**Kick-off: critical point dryer for released wafers**

Our MEMS customers lose fragile released structures when the rinse alcohol dries on them. They need a floor-standing critical point dryer: the alcohol is exchanged for liquid CO2, which is taken round its critical point (31 °C, 74 bar) and let off as gas. We expect to build 40 a year.

**Use**
- Five 100 mm wafers a run, 0.525 mm thick, with a 32.5 mm flat.
- A complete run within 75 minutes.
- Pressure release adjustable to below 10 bar a minute.
- The operator can see the fluid above the wafers.
- Loading by one standing person, between 800 and 1,050 mm from the floor, lifting no more than 6 kg.
- Ethanol, methanol and isopropanol, including spills.

**Place**
- Floor space 600 x 900 mm, whichever way the wheels point, not counting customers' hoses and cord. Height up to 1,200 mm.
- At most 100 kg with coolant. It is rolled about on a smooth floor.
- Room at 18 to 25 °C.

**Connections**
- Liquid CO2 at about 60 bar, through a cylinder hose whose adapter has a 1/4 NPT male thread.
- Two house exhaust lines in 3/8 inch tube.
- A NEMA 5-15 outlet, 120 V, 60 Hz. Total draw at most 12 A.
- Some sites will add their own immersion chiller: 3 A, probe 35 mm thick, base 275 mm front to rear. It must stand inside the machine. The dryer must also work without it.

**Safety**
- The pressure vessel, with its ports blanked, takes a proof test at 180 bar without yielding.
- Overpressure is released without power or controls, and away from the operator.

**Cost**
- Parts and labour below $14,000 a machine, and no more than $3,000 of dedicated tooling for the whole product.

Materials, processes and suppliers are open.

---

**What the pressure asks for**

The process fixes the hard numbers. To pass the critical point with margin I work at 35 °C and 93 bar. A relief valve at 107 bar and a bursting disc at 128 bar sit above that. I size the vessel for 207 bar, which covers the 180 bar proof test.

Force grows with the square of the bore, so the cavity is only as wide as a wafer holder needs: 114.3 mm across and 32 mm deep, 0.33 litre. Five wafers lie flat between 3 mm PTFE rings in a holder 113 mm across and 31 mm high.

The lid seal is an O-ring in a groove 130.4 mm across its outer wall. At 207 bar the lid lifts with 13,355 mm² x 20.7 MPa = 276 kN. Six 1/2-20 studs carry 46 kN each, or 446 MPa on 103 mm². In 17-4PH, aged to a yield of 725 MPa, that is comfortable. Four studs would see 670 MPa, which leaves too little. A bayonet closure would open faster, but it needs heavy interrupted lugs machined in both halves for the same 276 kN. At the price set I choose studs and round nuts, turned by a tommy bar.

The lid is where the 6 kg limit bites. As a plate supported on the stud circle it sees 1.24 x 20.7 x (79.5/23.9)² = 284 MPa in its dished middle, and the window hole roughly doubles that to 570 MPa. In 316L, at about 200 MPa yield, the lid would have to be 42 mm thick and would weigh over 7 kg. In 17-4PH it stays at 25.4 mm and about 4.7 kg. The chamber is never lifted and has 43 mm of floor, which sees 1.24 x 20.7 x (57.2/43)² = 45 MPa, or some 90 at the window. Its wall sees 50, or some 150 at a port, so it can be 316L. The ring groove is 2.7 mm deep for a 3.5 mm cord, so the squeeze is 23% when metal meets metal.

To show the fluid, lid and floor each have a quartz window 24 x 12 mm over a 15 mm sight hole, with a lamp underneath. Each window bears on a PEEK ring. A PTFE sleeve seals it and carries none of its thrust.

**Cooling and heating 16 kg of steel**

Chamber and lid together hold about 16.5 kg x 500 J/kgK x 35 K = 290 kJ. Four 100 W cartridge heaters deliver that in 12 minutes before losses. Two would need 24 minutes, a third of the time allowed for the run. A separate 50 °C thermostat lies in series with them.

A built-in compressor would cool well, but it costs money and current at every site, including those that own a chiller. Instead the floor has two drilled passages. In one, liquid CO2 expands behind a 0.4 mm restrictor, which needs no chiller. Through the other a small pump sends glycol from an insulated tank, which a chiller's probe can keep cold.

A cold chamber bolted straight to the deck would frost it. I hang the chamber from the deck plate on a carrier and four 12 mm stainless pillars, which leak only about 4 x 15 x 113e-6 x 30 / 0.071 = 3 W. A 1 mm gap surrounds the chamber, and an EPDM ring below it keeps spilt alcohol off the wiring. Alcohol could also run in at the edges of the deck and console plates, and past the keys and the rocker switches, two of which switch 120 V. So a bead of silicone fills the gap round each plate, and covers of clear silicone sheet are glued over the keys and the rockers. Silicone hardly sticks to bare polypropylene, so the hood's edges round both plates are flamed with a gas torch before the hood is fitted out.

**Where the dry ice goes**

Four solenoid valves switch cool, fill, bleed and purge. Their orifice is 1.0 mm. Pressure on the 1.3 mm seat lip gives 14 N at 107 bar and the spring adds 3 N, against a rated pull of 20 N. A 1.6 mm orifice with an equally narrow lip would need over 30 N. Three metering valves with 20 turns set the fill, bleed and purge rates.

Purged liquid turns partly to dry ice behind its needle. Sent straight to the house line, it would carry the alcohol along and could plug the line. So it falls through one swept 6 x 1 mm tube, with no valve or elbow on the way, into a heated 304 condenser of 1.9 litres. Gas leaves at the top and alcohol at the bottom, through a lever valve on the right side.

Relief valve, disc and pressure transmitter open directly into the cavity, with no shut-off between. Both safety devices, and the condenser's own 1 bar relief, blow out through the rear wall.

Liquid shut in between the cylinder's valve and the solenoids would have no way out as it warms. So a second relief valve, like the chamber's and also set to 107 bar, is fed from a tee ahead of the solenoids. A 52 mm extension carries it through the rear wall, and it blows to the rear.

**Stacking it in the floor space**

A cabinet beside the chamber would break the 600 mm width, so everything stacks. The chamber is in a deck at 927 mm, the tank stands and the condenser hangs below it at the front, and the chiller's space is behind them. The console rises behind the deck at 34 degrees to 1,047 mm.

The frame is welded from 25 x 25 x 4 mm S235 angle round a 6 mm tray, powder coated, on four braked castors rated at 70 kg each.

The hood decides most of the tooling. A thermoformed shell needs a mould, which could use up the $3,000 on its own. I route and saw it from 12 mm polypropylene sheet and weld it with hot air. Polypropylene stands the alcohols. The thickness takes a 5 mm rebate for the flush deck plate and a 6 mm insert below it.

The same reasoning runs through the rest. The tank is cut from standard PVC pipe, its two cap halves are printed in nylon, brackets and boxes are laser-cut and bent, and tubes are bent from annealed 316L. Chamber and lid are turned, milled and electropolished. Valves, fittings, filters, gauges, heaters, pump, supply and relays are bought.

**Current**

Chamber heaters 3.4 A, condenser heater 2.1, valve heaters 0.7, 24 V supply 0.6, chiller 3 and pump 1 add up to 10.8 A. The pump never runs with the chamber heaters, so the sequence stays at 9.8 A, behind a 13 A breaker.

**Putting it together**

The frame is welded and coated, then gets castors, valve rail and port plate. The hood is fitted out on the bench and lowered on, and the inlet line's relief valve is screwed in through its rear wall. The chamber is completed and hung under the deck plate, and both go in from above. Most tubes are pushed up from the bay. Console, condenser, pump and tank follow, then side panel, hoses and rear panel, then the covers and the silicone round the plates, and the lid last.

**Check against the brief**

- Five wafers: met.
- Past 31 °C and 74 bar: set to 35 °C and 93 bar. The margin in temperature is only 4 K, so the probe's accuracy, and how far the fluid lags behind the wall round the probe, are to be tested.
- Run within 75 minutes: I estimate 35 to 60; to be tested, in a room at 18 and at 25 °C.
- Release below 10 bar a minute: planned at 7; to be tested.
- View of the fluid: not shown yet. The lid window looks down on it, but the full holder blocks most of the lamp's light, so brightness is to be tested; if it is too dim, a lamp must go above the lid.
- Loading height: met for the lid, whose handles are at about 1,020 mm as it clears the studs. Met for the wafer holder, whose raised wire handle reaches 1,047 mm as it clears them. The handle pivots 24 mm above the holder's foot; at 28 mm it would reach 1,051 mm. The limit is 1,050, so castors and welded frame may add 2 mm at most, to be measured. Heaviest lift: met, about 4.7 kg.
- Alcohols: met by choice of material, in the chamber 316L, 17-4PH, PTFE, PEEK and quartz. Acids are excluded. Spills: to be tested, with the gap round the chamber, the edges of both plates, the keys and the rocker switches sealed.
- Floor space: met, about 520 x 840 mm of 600 x 900 with castors turned out, the tank's cap open and the inlet line's relief valve behind the hood. Height: met, 1,047 mm of 1,200.
- Mass: budget 73 kg with coolant; a sum of the pieces comes nearer 83 kg. Both are under 100; to be weighed. Rolling: met, any three of the castors carry 210 kg.
- CO2 inlet, exhausts and mains plug: met, with a female 1/4 NPT, two connectors for 3/8 inch tube and a NEMA 5-15 plug. Current: met, 10.8 A of 12.
- Chiller: missed for now. The cleats stand 279 mm apart and the cap's hole is 38 mm, so base and probe fit, though a 35 mm probe pushes the soft end of the return hose about 1 mm aside. But the tank sensor's lead and the pump's cable hang into that space and must be tied forward. Where the ties go, and how long both must then be, has to be found by trial on a machine. Work without a chiller: the CO2 passage cools alone; to be tested.
- Proof test: lid and studs stay below yield by calculation at 207 bar; the whole vessel is to be tested. The nuts have less in hand: at 180 bar their threads see 40 kN on about 350 mm², 114 MPa in shear, and soft 303 yields at about 140. Their bar's strength must be certified first.
- Overpressure: not yet shown for the chamber. It has two independent devices with rear outlets, but each one's tube passes two elbows, where dry ice can lodge, so a release of liquid has to be tried. Met for the inlet line, by its own relief valve ahead of the solenoids, which also blows to the rear.
- Cost: not costed; the sums against $14,000 a machine and $3,000 of tooling are due before release. Sheet, pipe and bought valves serve it, as does having no mould.

The lid has no interlock, and that can't stay. At 93 bar each nut carries 20.7 kN and takes about 50 N m to turn, but that protection fades as pressure falls. A guard must cover the nuts until a hand valve, led from the cavity to the rear, stands open; it costs one more port in the chamber. Where that port and its line find room, and how the valve locks the guard, has still to be worked out. The gauge must read zero as well before a nut is turned, since dry ice can plug that valve's line.

I accept two weak spots. Six nuts of 11 turns are slow. Without a chiller, cooling at an estimated 4.4 g/s for 12 minutes uses some 3 kg of CO2. Two more stay open. The solenoids have only 3 N in hand at 107 bar, and the pull of a hot coil has to be measured. The inlet line's relief valve stands 64 mm out behind the hood, where it can be knocked when the machine is rolled, so it needs a guard.

Three changes are not yet in the model that follows, and all hold up its release: the nut guard with its hand valve for safety, the guard round that relief valve, and the tied leads for the chiller.

design.py (build123d, millimetres) builds the pieces and their assembly, and ends with product, the parts list, where each made piece names the folder of its shop programs. Its other words: bodies: what moves as one, the first standing still; joins: how the copies of a body hold; joints: a tree, each at 0 in the pose drawn; springs: their two ends; order: each copy with the way it comes from, and how far; show: about six seconds of the product at work; yearly: how many are made in a year; spec: the ratings, loads, sizes and flows of such a product; drives: what moves each axis; tools: tool points with their payload; harnesses: wires and cables with their ends, holds and runs, cut to length; fills: oil, gas, sand, potting or vacuum in a vessel, not drawn; tolerances: datums, sizes and fits that matter, by piece. Part 1 of 7:

FILE: design.py
"""Floor-standing critical point dryer for five 100 mm wafers."""

import math

from build123d import *


UP, DOWN, LEFT, RIGHT, FRONT, REAR = (0, 0, 1), (0, 0, -1), (-1, 0, 0), (1, 0, 0), (0, -1, 0), (0, 1, 0)
ORIGIN = (0, 0, 0)
SIDES = (-1, 1)


def at(origin, z=UP, x=None):
    """The place of a piece whose own z and x point along z and x."""
    return Location(Plane(origin, x_dir=x, z_dir=z))


def polar(radius, angle, z=0):
    return (radius * math.cos(math.radians(angle)), radius * math.sin(math.radians(angle)), z)


def radial(radius, angle, z):
    """A place on an upright cylinder: z outward, x downward."""
    return at(polar(radius, angle, z), polar(1, angle), DOWN)


def point(place, x=0, y=0, z=0):
    return tuple(round(v, 4) for v in (place * Pos(x, y, z)).position)


def way(place, direction=UP):
    return tuple(round(v, 6) for v in (place * Pos(direction)).position - place.position)


# Threads
NPT8, NPT4, UNF2, NECK = 10.2, 13.6, 12.7, 15.8  # 1/8 NPT, 1/4 NPT, 1/2-20 UNF, 5/8-24 valve neck; pipe threads taper and take PTFE tape, but are drawn parallel
PITCH = {3: 0.5, 4: 0.7, 6: 1, 10: 0.75, 12: 1, 13: 0.75, 16: 1.5, NPT8: 0.94, NPT4: 1.41, UNF2: 1.27, NECK: 1.06}
CORE = {3: 2.5, 4: 3.3, 6: 5, NPT8: 8.7, NPT4: 11.2, UNF2: 11.4}  # tap drills; pipe threads are cut by taper taps to ASME B1.20.1
CLEAR = {3: 3.4, 4: 4.5, 6: 6.6}
WIDE = {4: 5.5, 4.8: 6.6}  # holes that take up the scatter of the welded frame and hood
CLINCH_HOLE, CLINCH_BODY, CLINCH_SHANK = {3: 4.2, 4: 5.4}, {3: (6.3, 1.5), 4: (7.9, 2)}, 0.9
SINK = 2.24  # head of an ISO 10642 screw, in diameters
BULKHEAD_HOLE, GLAND_HOLE, NECK_HOLE, BREAKER_HOLE, NIPPLE_HOLE = 14, 16.4, 16.2, 10.4, 24
PILOT, PILOT_DEPTH = {2.9: 2.2, 4.2: 3.3, 4.8: 3.7}, 10
PORT_THREAD, PORT_DEPTH = 8, 9
TAB_W, TAB_T, TAB_L = 6.3, 0.8, 9  # quick-connect tab, IEC 61210
LOCK_WASHER_T, RING_LUG_T, M4_NUT_H = 0.5, 1, 3.2

# Frame: equal angles and a flat-bar rim round a tray plate
FRAME_X, FRAME_FRONT, FRAME_REAR, FRAME_TOP = 203, -357, 368, 812
TRAY_Z, TRAY_T = 128, 6
BAY_Z = TRAY_Z + TRAY_T
POST, FRAME_WALL, RIM = 25, 4, 30
POST_X, POST_FRONT, POST_REAR = FRAME_X - POST / 2, FRAME_FRONT + POST / 2, FRAME_REAR - POST / 2
FRAME_MID = (FRAME_FRONT + FRAME_REAR) / 2
SIDE_SPAN, END_SPAN = FRAME_REAR - FRAME_FRONT - 2 * POST, 2 * (FRAME_X - POST)
INSIDE_X, RIM_Z = FRAME_X - FRAME_WALL, TRAY_Z + RIM / 2
END_RIM_Y = (FRAME_FRONT + FRAME_WALL / 2, FRAME_REAR - FRAME_WALL / 2)
PANEL_T, PANEL_CORNER, PANEL_GAP = 2, 2, 1
EDGE_BREAK = 0.3  # at 45 degrees on the cut edges of tray, panels, deck plate and console plate, which are drawn square
REAR_SCREW_Z, SIDE_SCREW_Z = (146, 464, 782), (146, 782)
SIDE_PANEL_FRONT, SIDE_PANEL_Z, SIDE_SCREW_Y = -343, 120, (-337.5, POST_REAR)
VENT_D, VENT_PITCH, VENT_COLUMNS, VENT_ROWS, VENT_Z, VENT_KEEP_OFF = 3, 12.7, 27, 47, 175, 8
CATCH_Y, CATCH_Z, CATCH_HOLE_Y, CATCH_HOLE_Z, CATCH_HOLE_PITCH = 262, 152, POST_FRONT + 1, 468, 12
CATCH = at((-INSIDE_X, CATCH_Y, CATCH_Z), RIGHT, UP)

# Castors
WHEEL_D, WHEEL_W, CASTOR_TRAIL, CASTOR_PLATE_T, M6_WASHER_T = 100, 30, 36, 3, 1.6
CASTOR_X, CASTOR_Y = 165, (FRAME_FRONT + 49, FRAME_REAR - 49)
CASTOR_SWIVEL = (182, 198, 270, 270)
CASTOR_HOLES = [(x * 28, y * 38) for x in SIDES for y in SIDES]
CASTOR_AXLE, PEDAL_PIVOT = (CASTOR_TRAIL, 0, WHEEL_D / 2 - TRAY_Z), (44, 0, -20)
CASTORS = [Pos(x * CASTOR_X, y, TRAY_Z) for y in CASTOR_Y for x in SIDES]
FORKS = [place * Rot(0, 0, angle) for place, angle in zip(CASTORS, CASTOR_SWIVEL)]
CASTOR_SCREWS = [place * at((*xy, -CASTOR_PLATE_T), DOWN) for place in CASTORS for xy in CASTOR_HOLES]

# Cleats and latch that locate the immersion chiller
CLEAT_T, CLEAT_CHAMFER, FRONT_CLEAT_X, REAR_CLEAT_X = 10, 38, 190, 177
FRONT_CLEAT_Y, REAR_CLEAT_Y = (-122, -24), (255, 352)
FRONT_CLEAT_HOLES = [(x * 140, y) for x in SIDES for y in (-98, -40)]
REAR_CLEAT_HOLES = [(s * x, y) for s in SIDES for x, y in ((150, 269), (43, 269), (43, 335))]
CLEAT_SLEEVE_D, CLEAT_SLEEVE_H, CLEAT_HOLE = 10, 7.5, 10.2  # the screws tighten on steel, not on the plastic
CLEAT_SCREWS = [Pos(*xy, BAY_Z + CLEAT_T) for xy in FRONT_CLEAT_HOLES + REAR_CLEAT_HOLES]
CHILLER_LATCH = at((12, FRAME_REAR, 162), FRONT, UP)

# Hood
HOOD_X, HOOD_Y, HOOD_T = 216, 370, 12
SKIRT_Z, DECK_Z, TOP_Z = 795, 927, 1047
SLOPE, FOOT_Y = 34, -8
HOOD_EDGE, HOOD_CORNER = 6, 8
HOOD_INSIDE = HOOD_X - HOOD_T
REBATE_DEPTH, REBATE_W, REBATE_CORNER = 2, HOOD_T + 0.25, 5.2  # in the sides, to locate the other walls for welding
HOOD_SPAN = 2 * (HOOD_INSIDE + REBATE_DEPTH)
SLOPE_L = (TOP_Z - DECK_Z) / math.sin(math.radians(SLOPE))
CREST_Y = FOOT_Y + SLOPE_L * math.cos(math.radians(SLOPE))
MITRE = HOOD_T * math.tan(math.radians(SLOPE / 2))
HOOD_BLOCK_Y, HOOD_BLOCK_L, HOOD_BLOCK_H = (-140, 330), 24, 30
SERVICE_Z, INLET_Y, COOL_EXHAUST_Y, VENT_EXHAUST_Y = 855, 52, 204, 298
SERVICE_D, INLET_SLOT = 42, 134
HATCH_AT, HATCH_OPENING, HATCH_LAP, HATCH_T, HATCH_CORNER = (-81, 945), (104, 100), 16, 4, 6  # in front of the hood's terminals
HATCH = at((HATCH_AT[0], HOOD_Y, HATCH_AT[1]), REAR, RIGHT)
HATCH_SCREWS = [(x * (HATCH_OPENING[0] + HATCH_LAP) / 2, y * (HATCH_OPENING[1] + HATCH_LAP) / 2) for x in SIDES for y in SIDES]
SAFETY_X, SAFETY_Z = (-168, 105, 140), 902  # rear outlets of the bursting disc, the relief valve and the condenser's relief

# Deck
PLATE_W, PLATE_CORNER, PLATE_PLAY, PLATE_SCREW_X, INSERT_HOLE = 394, 3, 0.5, 187, 4
LEDGE_X, LEDGE_Y, LEDGE_CORNER = 15, 12, 22  # under each plate
DECK_Y, DECK_L, DECK_T = -190, 328, 5
DECK_SCREW_Y, CHAMBER_GAP, METERING_HOLE = 154, 1, 16
DECK_SCREWS = [(x * PLATE_SCREW_X, y * DECK_SCREW_Y) for x in SIDES for y in SIDES]
DECK = Pos(0, DECK_Y, DECK_Z)
METERING_X, METERING_PITCH = 158, 95
METERING_OUTLET_Z, METERING_BODY, METERING_W, METERING_INLET_Z = -27, 30, 20, -56
ORIFICE, ORIFICE_Z, BONNET_D, BONNET_Z, BONNET_SHOULDER, NECK_H = 1.6, -33, 14, -18, -8, 20
STEM_D, STEM_THREAD, PACKING_Z, SEAT_D, SEAT_HOLDER_D, NEEDLE_BALL = 6, 10, (15, 19), 5, 7, 4
SEAT_H, SEAT_VENT = 2, 0.4
METERING_LEAD, METERING_TURNS, METERING_SET = 0.5, 20, 1
NEEDLE_L, NEEDLE_TAPER = 8, 1  # lapped to its orifice, it opens 0.022 mm2 a turn
METERING_PRESETS = {"fill": 6, "bleed": 0.4, "purge": 1.5}  # turns open, for 5, 0.25 and 1.25 g/s
STEM_FLAT, KNOB_SCREW_L, KNOB_SCREW_Z = 2.5, 6, 38
KNOB_SCREW = at((0, -STEM_FLAT - KNOB_SCREW_L, KNOB_SCREW_Z), FRONT)
METERING = [DECK * at((METERING_X, k * METERING_PITCH, -DECK_T), UP, LEFT) for k in (-1, 0, 1)]  # fill, bleed, purge
STEMS = [place * Pos(0, 0, ORIFICE_Z + METERING_SET * METERING_LEAD) for place in METERING]  # z = 0 on the seat's face
VALVE_HEATER_L, VALVE_HEATER_T, VALVE_HEATER_SCREW_X = 30, 10, 10.5
VALVE_HEATER_SEAT = at((0, -METERING_W / 2, METERING_OUTLET_Z), FRONT, LEFT)
VALVE_HEATERS = [place * VALVE_HEATER_SEAT for place in METERING[1:]]  # where the CO2 expands

# Console: x across, y up the slope, z out of the face
CONSOLE = Pos(0, FOOT_Y, DECK_Z) * Rot(SLOPE, 0, 0)
CONSOLE_Y, CONSOLE_L, CONSOLE_T, CONSOLE_SCREW_Y = 109.5, 181, 3, 79.5
CONSOLE_SCREWS = [(x * PLATE_SCREW_X, CONSOLE_Y + y * CONSOLE_SCREW_Y) for x in SIDES for y in SIDES]
GAUGE_X, GAUGE_Y, GAUGE_BEZEL, GAUGE_CASE, GAUGE_DIAL, GAUGE_DEPTH = 131, 121, 73, 63, 57, 30
GAUGE_HOLE, GAUGE_SCREW_Y, GAUGE_BOSS, GAUGE_STEM, GAUGE_SWEEP = 63.5, 20, 8, 24, 270
CLAMP_W, CLAMP_SPAN, CLAMP_HOLE = 28, 71, 18
BEZEL_FOAM_T, BEZEL_GAP = 2, 1.3  # the squeezed ring takes up the scatter of the clamp's legs
GAUGE_HANDS = (135, 42)  # pressure at zero, temperature at that of the room
GAUGES = [CONSOLE * Pos(x * GAUGE_X, GAUGE_Y, BEZEL_GAP) for x in SIDES]
SWITCH_Y, ROCKER_X, ROCKER_CUT = 59, (-146, -114, 146), (11.2, 28.2)
ROCKER_DEPTH, ROCKER_TAB_PITCH = 18, 9
BOOT_Z, BOOT_WALL, BOOT_NECK = (-7, -ROCKER_DEPTH, -42, -56), 1.6, 10  # mouth, cuff, shoulder and end of the boots over the mains rockers' tabs
BOOT_CUFF = (9.6, 26.6)  # stretched by 5 % or more over the rocker's case
ROCKERS = [CONSOLE * Pos(x, SWITCH_Y) for x in ROCKER_X]  # lamp, condenser heater, power
KEY_Y, KEY_PITCH, KEY_W, KEY_L, KEY_PLAY = 80, 20, 12.3, 17, 0.7
KEY_X = [(k - 2.5) * KEY_PITCH for k in range(6)]
KEYS = [CONSOLE * Pos(x, KEY_Y) for x in KEY_X]
SPLASH_RIM, SPLASH_SKIN = 4, 0.5  # covers of clear silicone sheet, glued to the console plate
ROCKER_COVER, KEY_COVER = (15, 31.5, 7), (118, 20, 4)  # width, length and height inside
TIMER_X, TIMER_HOLE, TIMER_STEP, TIMER_STEPS = 93, 10.2, 30, 9
TICK_R, TICK_L, TICK_W, TICK_DEPTH = 15, 3, 0.5, 0.3
TICK_ANGLES = [90 + TIMER_STEP * (k - (TIMER_STEPS - 1) / 2) for k in range(TIMER_STEPS)]
TIMER = CONSOLE * Pos(TIMER_X, SWITCH_Y)
TIMER_LUG_R, TIMER_LUG_Z = 11, -23
BOARD_W, BOARD_L, BOARD_T, BOARD_CORNER, BOARD_Y, BOARD_GAP = 150, 110, 1.6, 3, 115, 12
BOARD_HOLES = [(x * 69, y * 49) for x in (-1, 0, 1) for y in SIDES]
STANDOFF_SEAT, STANDOFF_DEPTH = 5.4, 1.9
STANDOFFS = [*[(x, BOARD_Y + y, -CONSOLE_T) for x, y in BOARD_HOLES], (170, 85, -CONSOLE_T)]  # the last takes the earth wire
BOARD_TOP = -CONSOLE_T - BOARD_GAP
BOARD = CONSOLE * Pos(0, BOARD_Y, BOARD_TOP - BOARD_T)

# Chamber: z = 0 on the sealing face
CHAMBER_X, CHAMBER_D, CAVITY_D, CAVITY_H = -38, 178, 114.3, 32
CHAMBER_H = 76
CHAMBER = DECK * Pos(CHAMBER_X, 0)
CHAMBER_EDGE, CAVITY_FILLET, FLOOR_DISH, FLOOR_DISH_R = 0.5, 1.2, 0.8, (25, 49)  # the floor falls toward the outlets
SUMP_Z = -CAVITY_H - FLOOR_DISH
LID_T, LID_EDGE, LID_DISH, LID_DISH_R = 25.4, 0.8, 1.5, 20
SEAL_BORE, SEAL_CORD, GROOVE_BORE, GROOVE_W, GROOVE_H = 123, 3.5, 121, 4.7, 2.7
STUD_CIRCLE, STUD_IN, STUD_OUT, STUD_EDGE, STUD_HOLE, STUD_HOLE_EDGE = 159, 22, 40, 1, 14, 0.4
STUD_POINT_D, STUD_SEAT = 9, 28  # with thread locker, the dog point is tightened onto the flat floor of its hole
STUD_THREADS = (STUD_IN + 3, 18)  # lengths at the chamber's end and at the nut's
STUDS = [polar(STUD_CIRCLE / 2, 30 + 60 * k) for k in range(6)]
NUT_D, NUT_H, NUT_EDGE, NUT_BOSS, NUT_BOSS_D, NUT_FACE_D = 33, 14, 0.8, 3, 26, 22
TOMMY_D, TOMMY_DEPTH, TOMMY_ANGLES, TOMMY_Z = 6.5, 6.5, range(0, 360, 90), (NUT_H + NUT_BOSS) / 2
WINDOW_PORT, WINDOW_D, WINDOW_T, WINDOW_SEAT, WINDOW_EDGE, SIGHT_D = 27, 24, 12, 1.5, 0.5, 15
GASKET_PRESS, GASKET_EDGE = 0.1, 0.6
GASKET_LIP, GASKET_BEAD, BEAD_RAMP = 1, 0.25, 0.7  # the lip closes over the window's edge and keeps it in
WINDOW_DEPTH = WINDOW_SEAT + WINDOW_T + GASKET_LIP
SEAT_PLAY = 0.1  # of the PEEK ring that bears the window, with 20 MPa at 107 bar, and shuts the gasket in
GASKET_BARB, GASKET_BARB_Z = 0.25, (8.6, 10, 10.4)  # keeps the gasket in its port when the cold shrinks it; foot, crest and back
PORT_GROOVE_D, PORT_GROOVE_W, PORT_GROOVE_DEPTH, PORT_LEAD_IN = WINDOW_PORT + 0.8, 2, 6, 2  # takes the barb
WINDOWS = [CHAMBER * Pos(0, 0, SUMP_Z - WINDOW_DEPTH), CHAMBER * at((0, 0, LID_DISH + WINDOW_DEPTH), DOWN)]
HANDLE_X, HANDLE_L, HANDLE_W, HANDLE_T, HANDLE_ARCH, HANDLE_H, HANDLE_SCREW_Y = 39, 70, 15, 3, 36, 27, 28.5
HANDLE_CORNER, HANDLE_FLAT = 3, 4  # the arch is two bends with a flat between them
HANDLE_SCREWS = [(x * HANDLE_X, y * HANDLE_SCREW_Y, LID_T) for x in SIDES for y in SIDES]
M4_THREAD = 8.5  # blind threads in lid and chamber
OUTLET_X, OUTLET_D, OUTLET_NECK, DRILLING = 21, 2.5, 10, 5
OUTLETS = [(x * OUTLET_X, 0, -CHAMBER_H) for x in SIDES]
PORT_Z, PORT_FACE, SPOT_D = -19, 87, 18  # wall ports
FILL_ANGLE, DISC_ANGLE, TRANSMITTER_ANGLE, RELIEF_ANGLE = 300, 136, 230, 46
PROBE_D, PROBE_L, PROBE_HEAD, PROBE_NECK = 6, 24, 12, 6
PROBE_ANGLES = (250, 316)  # the pockets of probe and thermometer bulb end 3 short of the cavity, level with the wafers and away from both cooling passages
FILL_FACE, FILL_SWIRL = 85, 20  # the inlet is slanted, so that the liquid circles the holder
FILL_PORT = at(polar(FILL_FACE, FILL_ANGLE, PORT_Z), polar(1, FILL_ANGLE + FILL_SWIRL), DOWN)
SENSOR_POCKETS = [(PROBE_D + 0.1, PROBE_L + 1, polar(PORT_FACE, angle, PORT_Z), polar(-1, angle)) for angle in PROBE_ANGLES]
WALL_DRILLINGS = [  # diameter, depth, mouth, way
    (OUTLET_D, FILL_FACE - CAVITY_D / 2 + 5, point(FILL_PORT), way(FILL_PORT, DOWN)),
    *[(d, PORT_FACE - CAVITY_D / 2 + 1, polar(PORT_FACE, angle, PORT_Z), polar(-1, angle)) for angle, d in ((TRANSMITTER_ANGLE, OUTLET_D), (DISC_ANGLE, DRILLING), (RELIEF_ANGLE, DRILLING))],
    *SENSOR_POCKETS,
]
COOLANT_X, COOLANT_Z, COOLANT_FACE, COOLANT_D = 56, -43, 60, 8.5
CHILL_X, CHILL_Z, CHILL_FACE, CHILL_D = 34, -62, 72, 8.5  # CO2 expansion passage
CROSSING_Y, PLUG_FACE = -36, 74
ADAPTER_L = 20  # brings the passage's elbows out to where they can turn
RESTRICTOR_BORE = 0.4  # passes 4.4 g/s, which boils in the passage at 13 bar and -33 C
PLUGGED = ((1, COOLANT_Z, COOLANT_D, 0), (1, CHILL_Z, CHILL_D, CHILL_X), (-1, COOLANT_Z, COOLANT_D - 0.5, 0))  # side, height, diameter, reach past the middle
COOLING_DRILLINGS = [  # diameter, depth, mouth, way: each passage is two from the rear and a plugged one across, or for the coolant two that meet in the middle
    *[(d, face - CROSSING_Y + d / 2 + 1, (s * x, face, z), FRONT) for x, z, face, d in ((COOLANT_X, COOLANT_Z, COOLANT_FACE, COOLANT_D), (CHILL_X, CHILL_Z, CHILL_FACE, CHILL_D)) for s in SIDES],
    *[(d, PLUG_FACE + reach + d / 2 + 1, (s * PLUG_FACE, CROSSING_Y, z), (-s, 0, 0)) for s, z, d, reach in PLUGGED],
]
POCKET_R, HEATER_D, HEATER_L, HEATER_HEAD = 70, 6.35, 38, 18  # the hexagons stand 7 clear of the carrier
HEATER_POCKETS = [polar(POCKET_R, 90 * k, -CHAMBER_H) for k in range(4)]
FLOOR_DRILLINGS = {  # diameter, depth, mouths
    "outlets": (DRILLING, CHAMBER_H - CAVITY_H - OUTLET_NECK, OUTLETS),
    "heater pockets": (HEATER_D + 0.05, HEATER_L + 1, HEATER_POCKETS),
}
FLOOR_PORTS = OUTLETS + HEATER_POCKETS
BRACKET_T = 1.5
THERMOSTAT_Y, THERMOSTAT_H = 36, 16
LAMP_SCREW_Y, LAMP_SCREW_X, LAMP_Y, LAMP_DROP, LAMP_HOLDER_L = -50, 7, -32, 18, 14
LAMP_BRACKET_W, LAMP_FOOT, LAMP_RIM, LAMP_HOLE = 26, 7, 11, 12.3
LAMP_CAP, LAMP_CAP_PITCH, LAMP_CAP_Z = 9.5, 1.81, (6, 18)  # Edison screw E10, IEC 60061
CARRIER_T, CARRIER_BOLT_R, ARM_W, ARM_END, CARRIER_NOTCH = 5, 79, 36, 10, 20
PILLAR_R, PILLAR_D, PILLAR_EDGE, PILLAR_THREAD = 105, 12, 0.5, 13
CARRIER_BOLTS = [polar(CARRIER_BOLT_R, 45 + 90 * k) for k in range(4)]
PILLARS = [polar(PILLAR_R, 90 * k) for k in range(4)]
PILLAR_H = CHAMBER_H - DECK_T
CHAMBER_LAGGING_D, CARRIER_LAGGING_T, DECK_SEAL_T, DECK_SEAL_GRIP = 196, 3, 3, 1.4
UNDERSIDE = CHAMBER * Pos(0, 0, -CHAMBER_H)
HEATERS = [CHAMBER * at(xyz, DOWN) for xyz in HEATER_POCKETS]
PROBE, BULB = [CHAMBER * radial(PORT_FACE, angle, PORT_Z) for angle in PROBE_ANGLES]
LAMP = UNDERSIDE * at((0, LAMP_Y, -LAMP_DROP), REAR)
THERMOSTAT = UNDERSIDE * at((0, THERMOSTAT_Y, 0), DOWN, RIGHT)
TRANSMITTER, TRANSMITTER_L = CHAMBER * radial(PORT_FACE, TRANSMITTER_ANGLE, PORT_Z), 58
DISC, RELIEF = [CHAMBER * radial(PORT_FACE, angle, PORT_Z) for angle in (DISC_ANGLE, RELIEF_ANGLE)]
DISC_L, DISC_THREAD, DISC_THREAD_Z, DISC_FOIL = 40, 14, (12, 21), 0.06

# Wafer holder
WAFER_D, WAFER_T, WAFER_FLAT, WAFERS = 100, 0.525, 32.5, 5
HOLDER_D, HOLDER_H, HOLDER_FLOOR, HOLDER_EDGE, WAFER_POCKET = 113, 31, 5, 0.5, 101
WAIST_D, WAIST_H = 107, 17  # leaves a channel in front of the chamber's ports, however the holder is turned
HOLDER_FOOT, FLOW_W, FLOW_L, FLOW_R, FLOW_WAYS = 2, 14, 20, 32, 6
HOLDER_HOLES = [ORIGIN, *[polar(FLOW_R, 360 * k / FLOW_WAYS) for k in range(FLOW_WAYS)]]
BAIL_WIRE, BAIL_R, BAIL_BEND, BAIL_END_R, BAIL_Z, BAIL_HOLE = 1.6, 55.5, 2, 51, 24, 2.5  # raised, the bail clears the studs below 1,050 mm
HOLDER_LEDGE = BAIL_Z - BAIL_WIRE / 2  # the bail lies on it, round the neck
SPACER_D, SPACER_BORE, SPACER_T, SPACER_NOTCH = WAFER_POCKET - 0.6, WAFER_D - 4, 3, 0.8
SPACER_TAB_W, SPACER_TAB_R, SPACER_FILLET, HOLDER_COVER_T = 12, 53, 1.5, 5
HOLDER = CHAMBER * Pos(0, 0, -CAVITY_H)
SPACER_Z = [HOLDER_FLOOR + k * (SPACER_T + WAFER_T) for k in range(WAFERS + 1)]

# Tubes, hoses and their fittings
TUBE_D, BIG_TUBE_D = 3.2, 6  # 1/8 inch and 6 mm tube
TUBE_WALL, TUBE_BEND = {TUBE_D: 0.7, BIG_TUBE_D: 1}, {TUBE_D: 9.5, BIG_TUBE_D: 15}
FITTING_BORE, SOCKET = {TUBE_D: 2.3, BIG_TUBE_D: 4.8}, {TUBE_D: 12, BIG_TUBE_D: 15}
TUBE_NECK, TUBE_NUT = {TUBE_D: 8, BIG_TUBE_D: 10.5}, {TUBE_D: 11, BIG_TUBE_D: 14}
SOCKET_FLOOR, ELBOW_REACH, BULKHEAD_THREAD, REAR_BULKHEAD_THREAD = 10, 18, 22, 26
BULKHEAD_FLATS, LOCK_NUT_H = 19, 5
INLINE_L, TEE_L, TEE_BRANCH, STUB_L = 36, 30, 14, 23
POPPET_D, POPPET_SEAT, POPPET_SPRING, POPPET_LIFT = 11, 4, (16, 25), 2.5
INLINE_CAP_H, INLINE_THREAD, INLINE_THREAD_L = 6, 13, 5
RELIEF_L, RELIEF_THREAD_L, RELIEF_SEAT, RELIEF_SPRING, RELIEF_LIFT = 54, 14, 2.4, (POPPET_SPRING[0], 37), 2
WORKING_BAR, RELIEF_BAR = 93, 107
EXTENSION_L, EXTENSION_HOLE = 52, 17.5  # carries the inlet line's relief valve through the hood's rear wall
ELEMENT_D, ELEMENT_BORE = 8, 5.5  # filter elements
HOSE_D, HOSE_BORE, BIG_HOSE_D = 14, 8, 21
BARB_REACH, BARB_SHOULDER, KNEE_SHOULDER, BARB_L, BARB_BORE = 26, 10, 8, 18, 5.5
BARB_STRETCH, BARB_RIDGE, BARB_RIDGES, BARB_NOSE = 0.4, 0.3, 3, 3
CLIP_W, CLIP_T, CLIP_BITE, SLEEVE_L = 7, 1.5, 0.2, 30

# Springs in the valves: outside diameter, wire and turns
RELIEF_COIL = (10, 1.6, 8)  # free 24.8, fitted 21: 48 N on the 2.4 mm seat, 107 bar
CHECK_COIL = (9, 0.25, 6)  # free 12, fitted 9: 0.025 N, 0.02 bar, which after the vent leaves 27 N under the 46 N lid
CONDENSER_COIL = (9, 0.6, 6)  # free 13, fitted 9: 1.26 N, 1 bar
PLUNGER_COIL = (4.5, 0.5, 10)  # free 15.5, fitted 12: 3 N
NEEDLE_COIL, NEEDLE_SPRING = (NEEDLE_BALL, 0.8, 12), (16.1, 30)  # free 17.3, fitted 13.9: 31 N, which holds the needle against 154 bar

# Solenoid valves on their rail
VALVE_RAIL_Y, VALVE_RAIL_Z, VALVE_RAIL_W, VALVE_RAIL_T, VALVE_RAIL_LEG = 250, 852, 40, 4, 174
VALVE_RAIL_SCREW_Y = [VALVE_RAIL_Y + y * 11 for y in SIDES]
SOLENOID_X = (-112, 60, CHAMBER_X - OUTLET_X, CHAMBER_X + OUTLET_X)  # cool, fill, bleed, purge
SOLENOID_W, SOLENOID_L, SOLENOID_PORT_Z, SOLENOID_SCREW_X, SOLENOID_LIFT = 32, 36, 12, 11, 0.5
SOLENOID_ORIFICE, SEAT_LIP_D, SEAT_LIP_H = 1, 1.3, 0.6  # 107 bar on the lip and the spring hold the plunger with 17 N
PLUNGER_D, PLUNGER_Z, PLUNGER_SPRING, PLUNGER_SEAT = 10.4, (20, 46.5), 35, (3.6, 2)
CORE_TUBE_D, CORE_Z = 12, (PLUNGER_Z[1] + SOLENOID_LIFT, 66)
WINDING_D, WINDING_L, WINDING_Z = 28, 26, 31
SOLENOIDS = [Pos(x, VALVE_RAIL_Y, VALVE_RAIL_Z) for x in SOLENOID_X]
COIL_LEAD = at((0, -22, 48), FRONT)
PORT_PLATE_X, PORT_PLATE_T, PORT_PLATE_Y, PORT_PLATE_RIM = 180, 4, (10, 316), 20
PORT_PLATE_SCREWS = [(195, y) for y in (INLET_Y - 22, INLET_Y + 22, 180, 280)]
RETAINER_T, RETAINER_D, RETAINER_ARM, RETAINER_EYE, RETAINER_PLAY = 3, 32, 24, 12, 0.3
FILTER_X, FILTER_L = 194, 32
BOWL_D, BOWL_X, BOWL_RIM = 14, (15, 35), 42  # of the inlet filter
INLET_BARREL = 8  # the filter's bulkhead reaches this far behind the port plate
INLET_FILTER = at((FILTER_X, INLET_Y, SERVICE_Z), RIGHT, FRONT)
BOWL = INLET_FILTER * at((0, 0, FILTER_L / 2), RIGHT)
EXHAUSTS = [at((FILTER_X, y, SERVICE_Z), RIGHT) for y in (COOL_EXHAUST_Y, VENT_EXHAUST_Y)]

# Coolant tank: 6 inch pipe round an insulated 4 inch pipe
TANK_D, TANK_WALL, TANK_H = 168.3, 7.1, 550
VESSEL_D, VESSEL_WALL, VESSEL_H, TANK_FLANGE = 114.3, 8.6, 495, 22
LAGGING_T = 13  # its vapour-tight skin stays 4 clear of the screws' tips in the shell
STAY_T, STAY_W, STAY_Z, STAY_PITCH, STAY_KNEE, STAY_ENDS = 4, 28, 530, 16, 16, (8, 10)
STAY_SCREW_Z = [STAY_Z + s * STAY_PITCH / 2 for s in SIDES]
TANK_X, TANK_Y = -91, -229
TANK = Pos(TANK_X, TANK_Y, BAY_Z)
TANK_DRAIN_ANGLE, TANK_DRAIN_Z, TANK_DRAIN_FACE, TANK_DRAIN_Y = -8, 12, 77, -137
TANK_PORT_HOLE, TANK_DRAIN_HOLE = 15, 18
TANK_DRAIN_BORE, TANK_SUMP_BORE, TANK_DRAIN_RUN, TANK_FLOOR_H, TANK_FLOOR_EDGE, CEMENT_GAP = 6, 5, 38, 38, 1, 0.15
TANK_DRAIN = TANK * radial(TANK_DRAIN_FACE, TANK_DRAIN_ANGLE, TANK_DRAIN_Z)
TANK_OUTLET = at((INSIDE_X, TANK_DRAIN_Y, BAY_Z + TANK_DRAIN_Z), LEFT)
FOOT_ANGLES, FOOT_W, FOOT_H, FOOT_L, FOOT_T = (-48, 132), 26, 225, 34, 3
FOOT_SCREW_Z = [46 + 55 * k for k in range(4)]
FOOT_HOLES = [(21, y * 6.5) for y in SIDES]
FEET = [TANK * Rot(0, 0, angle) * Pos(TANK_D / 2, 0) for angle in FOOT_ANGLES]
CAP_D, CAP_SKIRT, CAP_CROWN, CAP_HOLE, CAP_GAP = 183, 94, 32, 38, 0.6
CAP_T, CAP_DOME, CAP_SHOULDER, CAP_EDGE, CAP_PLAY, CAP_SEAT = 7, 200, 9, 7, 0.3, 6
CAP_LIFT, CAP_LEAD_IN = 1.5, 2  # the front half's seat passes over the rim however its hinge sags
HINGE_PAD_W, LATCH_PAD_Y, LATCH_PAD_H, RETURN_HOLE = 42, (-30, 34), 18, 23
CAP = TANK * Pos(0, 0, TANK_H)
CAP_SCREW_ANGLES, CAP_SCREW_Z = (60, 100), -60
HINGE_Z, HINGE_L, HINGE_LEAF, HINGE_PIN_Z = -40, 60, 3, 5
HINGE_HOLES = [(x * 16, 13) for x in SIDES]
HINGE = CAP * radial(CAP_D / 2, 0, HINGE_Z)
LATCH_Z, LATCH_Y, LATCH_PIVOT_Z, LATCH_HOLES, KEEPER_HOLES = -28, 36, 7, (11, 24), (53, 60)
LATCH = CAP * at((-CAP_D / 2, LATCH_Y, LATCH_Z), LEFT, FRONT)
RETURN_R, RETURN_Z, RETURN_LEAN = 48, 24, 42
RETURN = CAP * Pos(-RETURN_R, 0, RETURN_Z) * Rot(0, -RETURN_LEAN, 0)  # where the return hose passes the cap

# Coolant pump
PUMP_X, PUMP_AXIS, PUMP_OFFSET = 74, 54, 29
PUMP_SUCTION, PUMP_DISCHARGE, RISER_TOP = 20, 102, 256
PUMP_HOLES = [(x, y * 65) for x in (-20, 46) for y in SIDES]
SPRING_WASHER_T = 0.9
PUMP_GLAND, PUMP_GLAND_L = (103, -42.5, PUMP_AXIS), 26
PUMP_FLANGE_D, PUMP_FLANGE_X, PUMP_BOLT_R, PUMP_BOLT_L = 92, (6, 14, 26), 48, 20  # x: back of the head's flange, joint, back of the motor's
STATOR_D, STATOR_X, STATOR_SLOTS, SLOT_R, ROTOR_D, AIR_GAP, END_TURNS = 76, (67, 92), 12, 26, 38, 0.3, 9
PUMP_SHAFT, BEARING_RACE, BEARING_D, BEARING_W, BEARING_X = 8, 12.5, 22, 7, (52, 109)
CAN_D, CAN_X, CAN_GROOVE, CAN_CORD = 78, (9, 14), 2, 2.5
PUMP_BOLTS = [(PUMP_FLANGE_X[2], y, PUMP_AXIS + z) for y, z, _ in (polar(PUMP_BOLT_R, angle) for angle in range(70, 360, 90))]
PUMP = Pos(PUMP_X, TANK_Y, BAY_Z)
PUMP_BEARINGS = [PUMP * at((x, 0, PUMP_AXIS), RIGHT) for x in BEARING_X]
NIPPLE_L, SENSOR_L, SUCTION_HOSE_L = 60, 36, 46
TANK_PORTS = (0, 90)
TANK_NIPPLE, TANK_SENSOR = [TANK * radial(VESSEL_D / 2, angle, PUMP_AXIS) for angle in TANK_PORTS]

# Condenser
CONDENSER_D, CONDENSER_WALL, CONDENSER_H, CONDENSER_Z = 114.3, 2, 182, 570
CONDENSER_TOP_H, CONDENSER_BOTTOM_H, CONDENSER_LIP, CONDENSER_KNEE, CONDENSER_EDGE = 12, 33, 8, 12, 1
SUMP_SEAT, SUMP_BOSS_D, SUMP_BOSS_H = 8, 22, 5
COUPLING_D, COUPLING_L, COUPLING_HOLE, COUPLING_PROUD = 15.9, 16, 16, 6  # half couplings 1/8 NPT, ASME B16.11
LUG_T, LUG_W, LUG_Z, LUG_SCREW_Y = 4, 25, (610, 728), -348
LUG_SCREW_Z = [z + s * 6 for z in LUG_Z for s in SIDES]
CONDENSER_X, CONDENSER_Y = 118, -274
LUG_KNEE = Vector(INSIDE_X - LUG_T / 2 - CONDENSER_X, -335 - CONDENSER_Y)
EAR_R, EAR_SCREW_R, LUG_END_R = 93, 84, 74  # from the condenser's axis: each lug laps an ear that is welded to the shell
CONDENSER = Pos(CONDENSER_X, CONDENSER_Y, CONDENSER_Z)
EARS = [at((CONDENSER_X, CONDENSER_Y, z), LUG_KNEE.cross(Vector(UP)), LUG_KNEE) for z in LUG_Z]  # x along the lug, z out of its face
CONDENSER_LID = CONDENSER * Pos(0, 0, CONDENSER_H + CONDENSER_TOP_H)
CONDENSER_INLETS, CONDENSER_SAFETY, CONDENSER_VENT = ((-18, 14), (-2, -24)), (12, 14), (42, 0)  # bleed and purge come in
BAFFLE_X, BAFFLE_W, BAFFLE_H, BAFFLE_T = 25, 92, 140, 3  # between the inlets and the vent
BAND_W, BAND_Z, BAND_LEAD_R, BAND_LEAD_ANGLE = 22, 4, 80, 75  # heater
BAND_LEAD = CONDENSER * radial(BAND_LEAD_R, BAND_LEAD_ANGLE, BAND_Z + BAND_W / 2)
JACKET = [(20, -70), (44, -66), (60, -54), (71, -36), (76, -16), (76, 4), (73, 26), (70, 48), (68, 70), (66, 92), (68, 114), (67, 136), (65, 158), (67, 182), (69, 208)]
JACKET_TIE_Z, JACKET_FOLDS, JACKET_CREASE = 92, 24, 1.8
DRAIN_Y, DRAIN_VALVE_Z, DRAIN_OUTLET_Z, DRAIN_BODY = -222, 474, 363, 32
VALVE_PLATE_H, VALVE_PLATE_W, VALVE_PLATE_DROP = 150, 156, 17
DRAIN_VALVE = at((FRAME_X - PANEL_T, DRAIN_Y, DRAIN_VALVE_Z), RIGHT, DOWN)
DRAIN_OUTLET, DRAIN_OUTLET_L = at((FRAME_X, DRAIN_Y, DRAIN_OUTLET_Z), LEFT), 26
DRAIN_THREAD, SPOUT_Z = 19, 21  # spout and nipple tighten on the taper over a thread clear of the bulkhead's lock nut

# Electrical box: x across, y up, z toward the front
BOX_W, BOX_H, BOX_D, BOX_T, BOX_LIP, BOX_NUT_HOLE = 202, 122, 56, 2, 18, 9
BOX = at((-72, FRAME_REAR, 636), FRONT, RIGHT)
BOX_MOUNTS = [(x * 93, y * 51) for x in SIDES for y in SIDES]
COVER_SCREWS = [(-39, -50), (88, -50), (-88, 50), (88, 50)]
BOX_GLAND_X, CHILLER_GLAND_X, BOX_GLAND_Z = (-80, -54, -28, -2, 66), 6, 34  # pump, condenser, hood, feed, relay control
RELAY_AT, RELAY_HOLES = ((64, 24), (64, -24)), (-23.8, 23.8)  # pump, chamber heaters
RELAY_H, RELAY_FOOT, RELAY_TERMINAL_X, RELAY_PITCH = 23, 4, 22, 28
RELAY_PLACES = [BOX * Pos(*xy, BOX_T) for xy in RELAY_AT]
CORD_AT, BREAKER_AT, EARTH_AT = (190, 738), (160, 736), ((165, 702), (190, 702))
INLET_BOX_W, INLET_BOX_H, INLET_BOX_D, FEED_GLAND_X, FEED_GLAND_Z = 110, 96, 86, -34, 44  # shuts in the cord's end and the breaker
INLET_BOX = at((FRAME_X, 188, 722), LEFT, FRONT)
ROOF_W, ROOF_L, ROOF_FALL, ROOF_LIP = 140, 96, 6, (-14, 7)  # leads melt water from the cool exhaust past the inlet box
ROOF = at((INSIDE_X, point(INLET_BOX)[1], 798), LEFT, FRONT)
ROOF_SCREWS = [(x * 45, 0) for x in SIDES]
INLET_COVER_SCREWS = [(x * 42, y * 37) for x in SIDES for y in SIDES]
BREAKER, BREAKER_DEPTH, BREAKER_TAB_PITCH = at((FRAME_X - BOX_T, *BREAKER_AT), RIGHT, UP), 32, 16
BOX_GLANDS = [*[at((x, BOX_H / 2, BOX_GLAND_Z), REAR) for x in BOX_GLAND_X], at((CHILLER_GLAND_X, -BOX_H / 2, BOX_GLAND_Z), FRONT)]
FEED_GLAND = at((FEED_GLAND_X, -INLET_BOX_H / 2, FEED_GLAND_Z), FRONT)
GLANDS = [*[BOX * place for place in BOX_GLANDS], INLET_BOX * FEED_GLAND]
CORD_D, HOOD_CABLE_D, CABLE_D, CONTROL_CABLE_D, GLAND_BORE, PLUG_L = 8.4, 8.9, 7.6, 5.5, 9, 46
CORD_CLAMP = at((FRAME_X + PANEL_T, *CORD_AT), RIGHT, REAR)
CORD_CLAMP_THREAD, SADDLE_Z, SADDLE_W, SADDLE_T, SADDLE_EAR_T, SADDLE_SCREW_X, SADDLE_BITE = 9, 14, 8, 2, 4, 9.5, 0.4
CABLE_CLIP_Y, CABLE_CLIP_Z, CABLE_CLIP_EYE = 350, 600, (13, 0, 5)
CABLE_CLIP = at((-INSIDE_X, CABLE_CLIP_Y, CABLE_CLIP_Z), RIGHT, FRONT)
MAINS_PLUG = at((-500, 466, 13.5), RIGHT, REAR)
SUPPLY_AT, SUPPLY_HOLES = (110, 965), (-27.5, 27.5)  # on the hood's rear wall
SUPPLY_L, SUPPLY_W, SUPPLY_H, SUPPLY_PITCH, SUPPLY_ENTRY = 99, 82, 30, 9.5, 11
SUPPLY = at((SUPPLY_AT[0], HOOD_Y - HOOD_T, SUPPLY_AT[1]), FRONT, RIGHT)
RELAY_SCREWS = [(x + dx, y) for x, y in RELAY_AT for dx in RELAY_HOLES]

# Terminal rows on 35 x 7.5 rails (IEC 60715), in the box and behind the hood's hatch
ROWS = {  # the net of each terminal from the left; earth terminals meet through the rail, and like ones through a plug-in bridge
    "Box": "LP N PE PE N LC N LH LC LS L PE L N PE CH".split(),  # CH, the chiller's lead, is dead until its fitter plugs in a bridge from LS
    "Hood": "PE N N LH LC LS L PE PE LS N LS N PE LS N".split(),
}
BRIDGES = {("Box", "N"): -1, ("Box", "LC"): 1, ("Box", "L"): 1, ("Hood", "N"): -1, ("Hood", "LS"): 1}  # the channel that each takes
DIN_W, DIN_H, DIN_BASE, DIN_T, DIN_L, DIN_HOLES = 35, 7.5, 27, 1, 132, [(x * 61, 0) for x in SIDES]
POLES, POLE_PITCH, TERMINAL_W, TERMINAL_H, TERMINAL_ENTRY, TERMINAL_SCREW_Y = 16, 6.2, 47.7, 47.5, BOX_GLAND_Z - BOX_T, 12
TERMINAL_BAR, CHANNEL_PITCH, CHANNEL_Z, BRIDGE_PIN, END_STOP_W = 3.6, 4.5, 40, (2.4, 0.8), 6
POLE_X = [(k - (POLES - 1) / 2) * POLE_PITCH for k in range(POLES)]
BRIDGE_PINS = {(row, net): [x for x, its in zip(POLE_X, ROWS[row]) if its == net] for row, net in BRIDGES}
BOX_ROW_AT = (-34.5, -6)
BOX_ROW_SCREWS = [(BOX_ROW_AT[0] + x, BOX_ROW_AT[1] + y) for x, y in DIN_HOLES]
RAIL_STANDOFF_L = 60
RAILS = {"Box": BOX * Pos(*BOX_ROW_AT, BOX_T), "Hood": HATCH * Pos(0, 0, -HOOD_T - RAIL_STANDOFF_L - DIN_T)}
END_STOPS = [rail * Pos(x * (POLES * POLE_PITCH + END_STOP_W) / 2, 0) for rail in RAILS.values() for x in SIDES]
TERMINAL_KINDS = {(row, k): {"N": "Neutral", "PE": "Earth"}.get(net, "Line") for row, nets in ROWS.items() for k, net in enumerate(nets)}
TERMINALS = {kind: [RAILS[row] * Pos(POLE_X[k], 0) for (row, k), its in TERMINAL_KINDS.items() if its == kind] for kind in ("Line", "Neutral", "Earth")}

# Guard round the 120 V terminals in the hood: z = 0 under its floor, y = 0 on the hood's rear wall
GUARD_X, GUARD_D, GUARD_H, GUARD_LIP, GUARD_GAP = (-154, 86), 68, 151, 19, 1
GUARD = Pos(0, HOOD_Y - HOOD_T, 882)
GUARD_SCREWS = [GUARD * at((x, 0, z), REAR) for x in (GUARD_X[0] + 12, GUARD_X[1] - 12) for z in (24, 138)]
GUARD_EARTH = GUARD * at((-112, BRACKET_T - GUARD_D, 104), REAR, RIGHT)
GROMMET_HOLE, GROMMET_BORE, GROMMET_LIP, GROMMET_BARB, GROMMET_NOSE = 16, 12, 2, 0.7, 2.5
GROMMETS = {name: GUARD * at(xyz, out) for name, xyz, out in (
    ("cable", (point(GLANDS[2])[0], -25, 0), DOWN), ("earths", (-126, -46, 0), DOWN), ("chamber", (GUARD_X[0], -36, 120), LEFT),
    ("valves", (GUARD_X[1], -48, 20), RIGHT), ("power", (GUARD_X[1], -48, 137), RIGHT), ("board", (30, -GUARD_D, 100), FRONT),
)}

# Earth points (z out of the face, x along the lug) and tie mounts in the hood (y along the loom)
BOX_EARTH, RAIL_EARTH, CARRIER_EARTH, VALVE_EARTH_X = (-56, -38), (-POST_X, 295), (-95, 11), -145
EARTHS = [
    BOX * Pos(*BOX_EARTH, BOX_T), Pos(*RAIL_EARTH, FRAME_TOP),
    UNDERSIDE * at((*CARRIER_EARTH, -CARRIER_T), DOWN, REAR), at((VALVE_EARTH_X, VALVE_RAIL_Y, VALVE_RAIL_Z), UP, REAR), GUARD_EARTH,
]
BOX_BACK_NUTS = [*RELAY_SCREWS, *BOX_ROW_SCREWS, BOX_EARTH]  # clinched from behind; they lie in holes of the rear panel
PANEL_EARTHS = [at((FRAME_X - BOX_T, *yz), LEFT, lug) for yz, lug in zip(EARTH_AT, (FRONT, (0, 1, 1)))]
PANEL_LUGS = [place * Pos(0, 0, M4_NUT_H) for place in PANEL_EARTHS]  # each between two nuts
CONSOLE_EARTH = CONSOLE * at(Vector(STANDOFFS[-1]) - (0, 0, BOARD_GAP), DOWN, REAR)
DECK_STANDOFF = (150, 55, -DECK_T)
DECK_EARTH = DECK * at(Vector(DECK_STANDOFF) - (0, 0, BOARD_GAP), DOWN, RIGHT)
MOUNT_H, TALL_MOUNT_H, MOUNT_FLOOR = 7, 20, 2
LEFT_MOUNTS, RIGHT_MOUNTS = ((270, 985), (150, 900), (30, 888), (-70, 885), (-105, 858), (-235, 858)), ((225, 965),)  # y and z
TOP_MOUNTS, DECK_MOUNTS = ((-10, 310), (130, 300)), ((-120, -16),)
HEATER_MOUNTS = [(y, 897) for y in (270, 110, -40)]  # on the right wall
WALL_MOUNTS = (
    [at((-HOOD_INSIDE, *yz), RIGHT, UP) for yz in LEFT_MOUNTS],
    [at((*xy, TOP_Z - HOOD_T), DOWN, REAR) for xy in TOP_MOUNTS],
    [at((HOOD_INSIDE, *yz), LEFT, (0, -1, 1)) for yz in RIGHT_MOUNTS],
    [at((*xy, DECK_Z - HOOD_T), DOWN, REAR) for xy in DECK_MOUNTS],
    [at((HOOD_INSIDE, *yz), LEFT, UP) for yz in HEATER_MOUNTS],
)
MOUNTS = [place for wall in WALL_MOUNTS for place in wall]
TALL_MOUNT_Z = 845
TALL_MOUNTS = [at((point(GLANDS[k])[0], HOOD_Y - HOOD_T, TALL_MOUNT_Z), FRONT, RIGHT) for k in (2, 4)]  # keep the cables from the box off the rear rail

# Fittings: z out of the port, x along the leg. Every elbow's tube socket opens downward
FILL_ELBOW = CHAMBER * FILL_PORT

STUBS = [DISC * Pos(0, 0, DISC_L), RELIEF * Pos(0, 0, RELIEF_L)]
UNIONS = [place * Pos(0, 0, STUB_L) for place in STUBS]  # they pull off their stubs without turning, and disc holder and relief valve then unscrew under the deck
CHILL_INLET, CHILL_OUTLET = [CHAMBER * at((s * CHILL_X, CHILL_FACE, CHILL_Z), REAR, DOWN) for s in SIDES]
CHILL_ELBOWS = [place * Pos(0, 0, ADAPTER_L) for place in (CHILL_INLET, CHILL_OUTLET)]
COOLANT_BARBS = [CHAMBER * at((s * COOLANT_X, COOLANT_FACE, COOLANT_Z), REAR, (s, 0, 0)) for s in SIDES]
PLUGS = [CHAMBER * at((s * PLUG_FACE, CROSSING_Y, z), (s, 0, 0)) for s, z, *_ in PLUGGED]
FLOOR_OUTLETS = [UNDERSIDE * at((s * OUTLET_X, 0, 0), DOWN) for s in SIDES]
METERING_OUTLETS = [place * at((METERING_BODY / 2, 0, METERING_OUTLET_Z), RIGHT, DOWN) for place in METERING]
GAUGE_TEE = METERING_OUTLETS[0] * Pos(0, 0, INLINE_L)  # behind the fill's check valve, where only clean CO2 enters the gauge's tube
METERING_ELBOWS = [GAUGE_TEE * Pos(0, 0, TEE_L), METERING_OUTLETS[1] * Pos(0, 0, INLINE_L)]
SOLENOID_OUTLETS = [place * at((0, -SOLENOID_L / 2, SOLENOID_PORT_Z), FRONT, DOWN) for place in SOLENOIDS]
CHECKS = [*METERING_OUTLETS[:2], SOLENOID_OUTLETS[3]]  # the purge's lies ahead of its needle, where the CO2 is still liquid
SOLENOID_ELBOWS = [*SOLENOID_OUTLETS[:3], CHECKS[2] * Pos(0, 0, INLINE_L)]
SOLENOID_INLETS = [place * at((0, SOLENOID_L / 2, SOLENOID_PORT_Z), REAR, DOWN) for place in SOLENOIDS]
SOLENOID_FEEDS = [place * Pos(0, 0, z) for place, z in zip(SOLENOID_INLETS, (0, TEE_L, INLINE_L, INLINE_L))]  # elbows, but the second is a tee
RELIEF_EXTENSION = SOLENOID_FEEDS[1] * Pos(0, 0, TEE_L)
RELIEFS = [RELIEF, RELIEF_EXTENSION * Pos(0, 0, EXTENSION_L)]  # of the chamber and of the inlet line
BULKHEADS = [at((PORT_PLATE_X, y, SERVICE_Z), LEFT, DOWN) for y in (INLET_Y, COOL_EXHAUST_Y, VENT_EXHAUST_Y)]
INLET_ELBOW = BULKHEADS[0] * Pos(0, 0, INLET_BARREL)
SAFETY_OUTLETS = [at((x, HOOD_Y - HOOD_T, SAFETY_Z), FRONT, DOWN) for x in SAFETY_X]
COUPLINGS = [
    *[CONDENSER_LID * Pos(*xy, COUPLING_PROUD) for xy in (*CONDENSER_INLETS, CONDENSER_SAFETY, CONDENSER_VENT)],
    CONDENSER * at((0, 0, SUMP_SEAT - CONDENSER_BOTTOM_H - COUPLING_L), DOWN),
]
CONDENSER_RELIEF, VENT_ELBOW = COUPLINGS[2], COUPLINGS[3] * Rot(0, 0, 90)
CONDENSER_PORTS = [*COUPLINGS[:2], CONDENSER_RELIEF * Pos(0, 0, INLINE_L)]
SUMP_PORTS = [COUPLINGS[4], DRAIN_VALVE * at((0, 0, -DRAIN_BODY), DOWN)]
DRAIN_ELBOW = DRAIN_VALVE * at((DRAIN_BODY / 2, 0, -DRAIN_BODY / 2), RIGHT, DOWN)
REDUCER = PUMP * Pos(0, -PUMP_OFFSET, RISER_TOP)


def socket(place, reach=ELBOW_REACH):
    """The floor of an elbow's tube socket."""
    return point(place, SOCKET_FLOOR, 0, reach)


def tube_run(start, end, z, *turns):
    """Corners of a tube that leaves both sockets upright and runs at height z; each turn gives the new x or y."""
    corners = [start, (start[0], start[1], z)]
    for axis, value in turns:
        x, y, _ = corners[-1]
        corners.append((value, y, z) if axis == "x" else (x, value, z))
    return [*corners, (end[0], end[1], z), end]


# Tubes cross at these heights
LEVEL = (858, 847, 836, 827, 821, 815, 809)
FEED, LEAVE, CHILL, METERED, SAFETY = ([socket(p) for p in places] for places in (SOLENOID_FEEDS, SOLENOID_ELBOWS, CHILL_ELBOWS, METERING_ELBOWS, SAFETY_OUTLETS))
NEEDLE = [point(place, z=METERING_INLET_Z + SOCKET[TUBE_D]) for place in METERING]
FLOOR, TRAP, SUMP = ([point(p, z=SOCKET_FLOOR) for p in places] for places in (FLOOR_OUTLETS, CONDENSER_PORTS, SUMP_PORTS))
SUPPLY_TEE, LINK_TEE = [socket(place, TEE_BRANCH) for place in (SOLENOID_INLETS[1], SOLENOID_FEEDS[1])]
GAUGE_SOCKET, GAUGE_KNEE = [point(GAUGES[0], z=-GAUGE_DEPTH - GAUGE_STEM + z) for z in (SOCKET[TUBE_D], -16)]
GAUGE_BRANCH, GAUGE_LANE_X = socket(GAUGE_TEE, TEE_BRANCH), 40
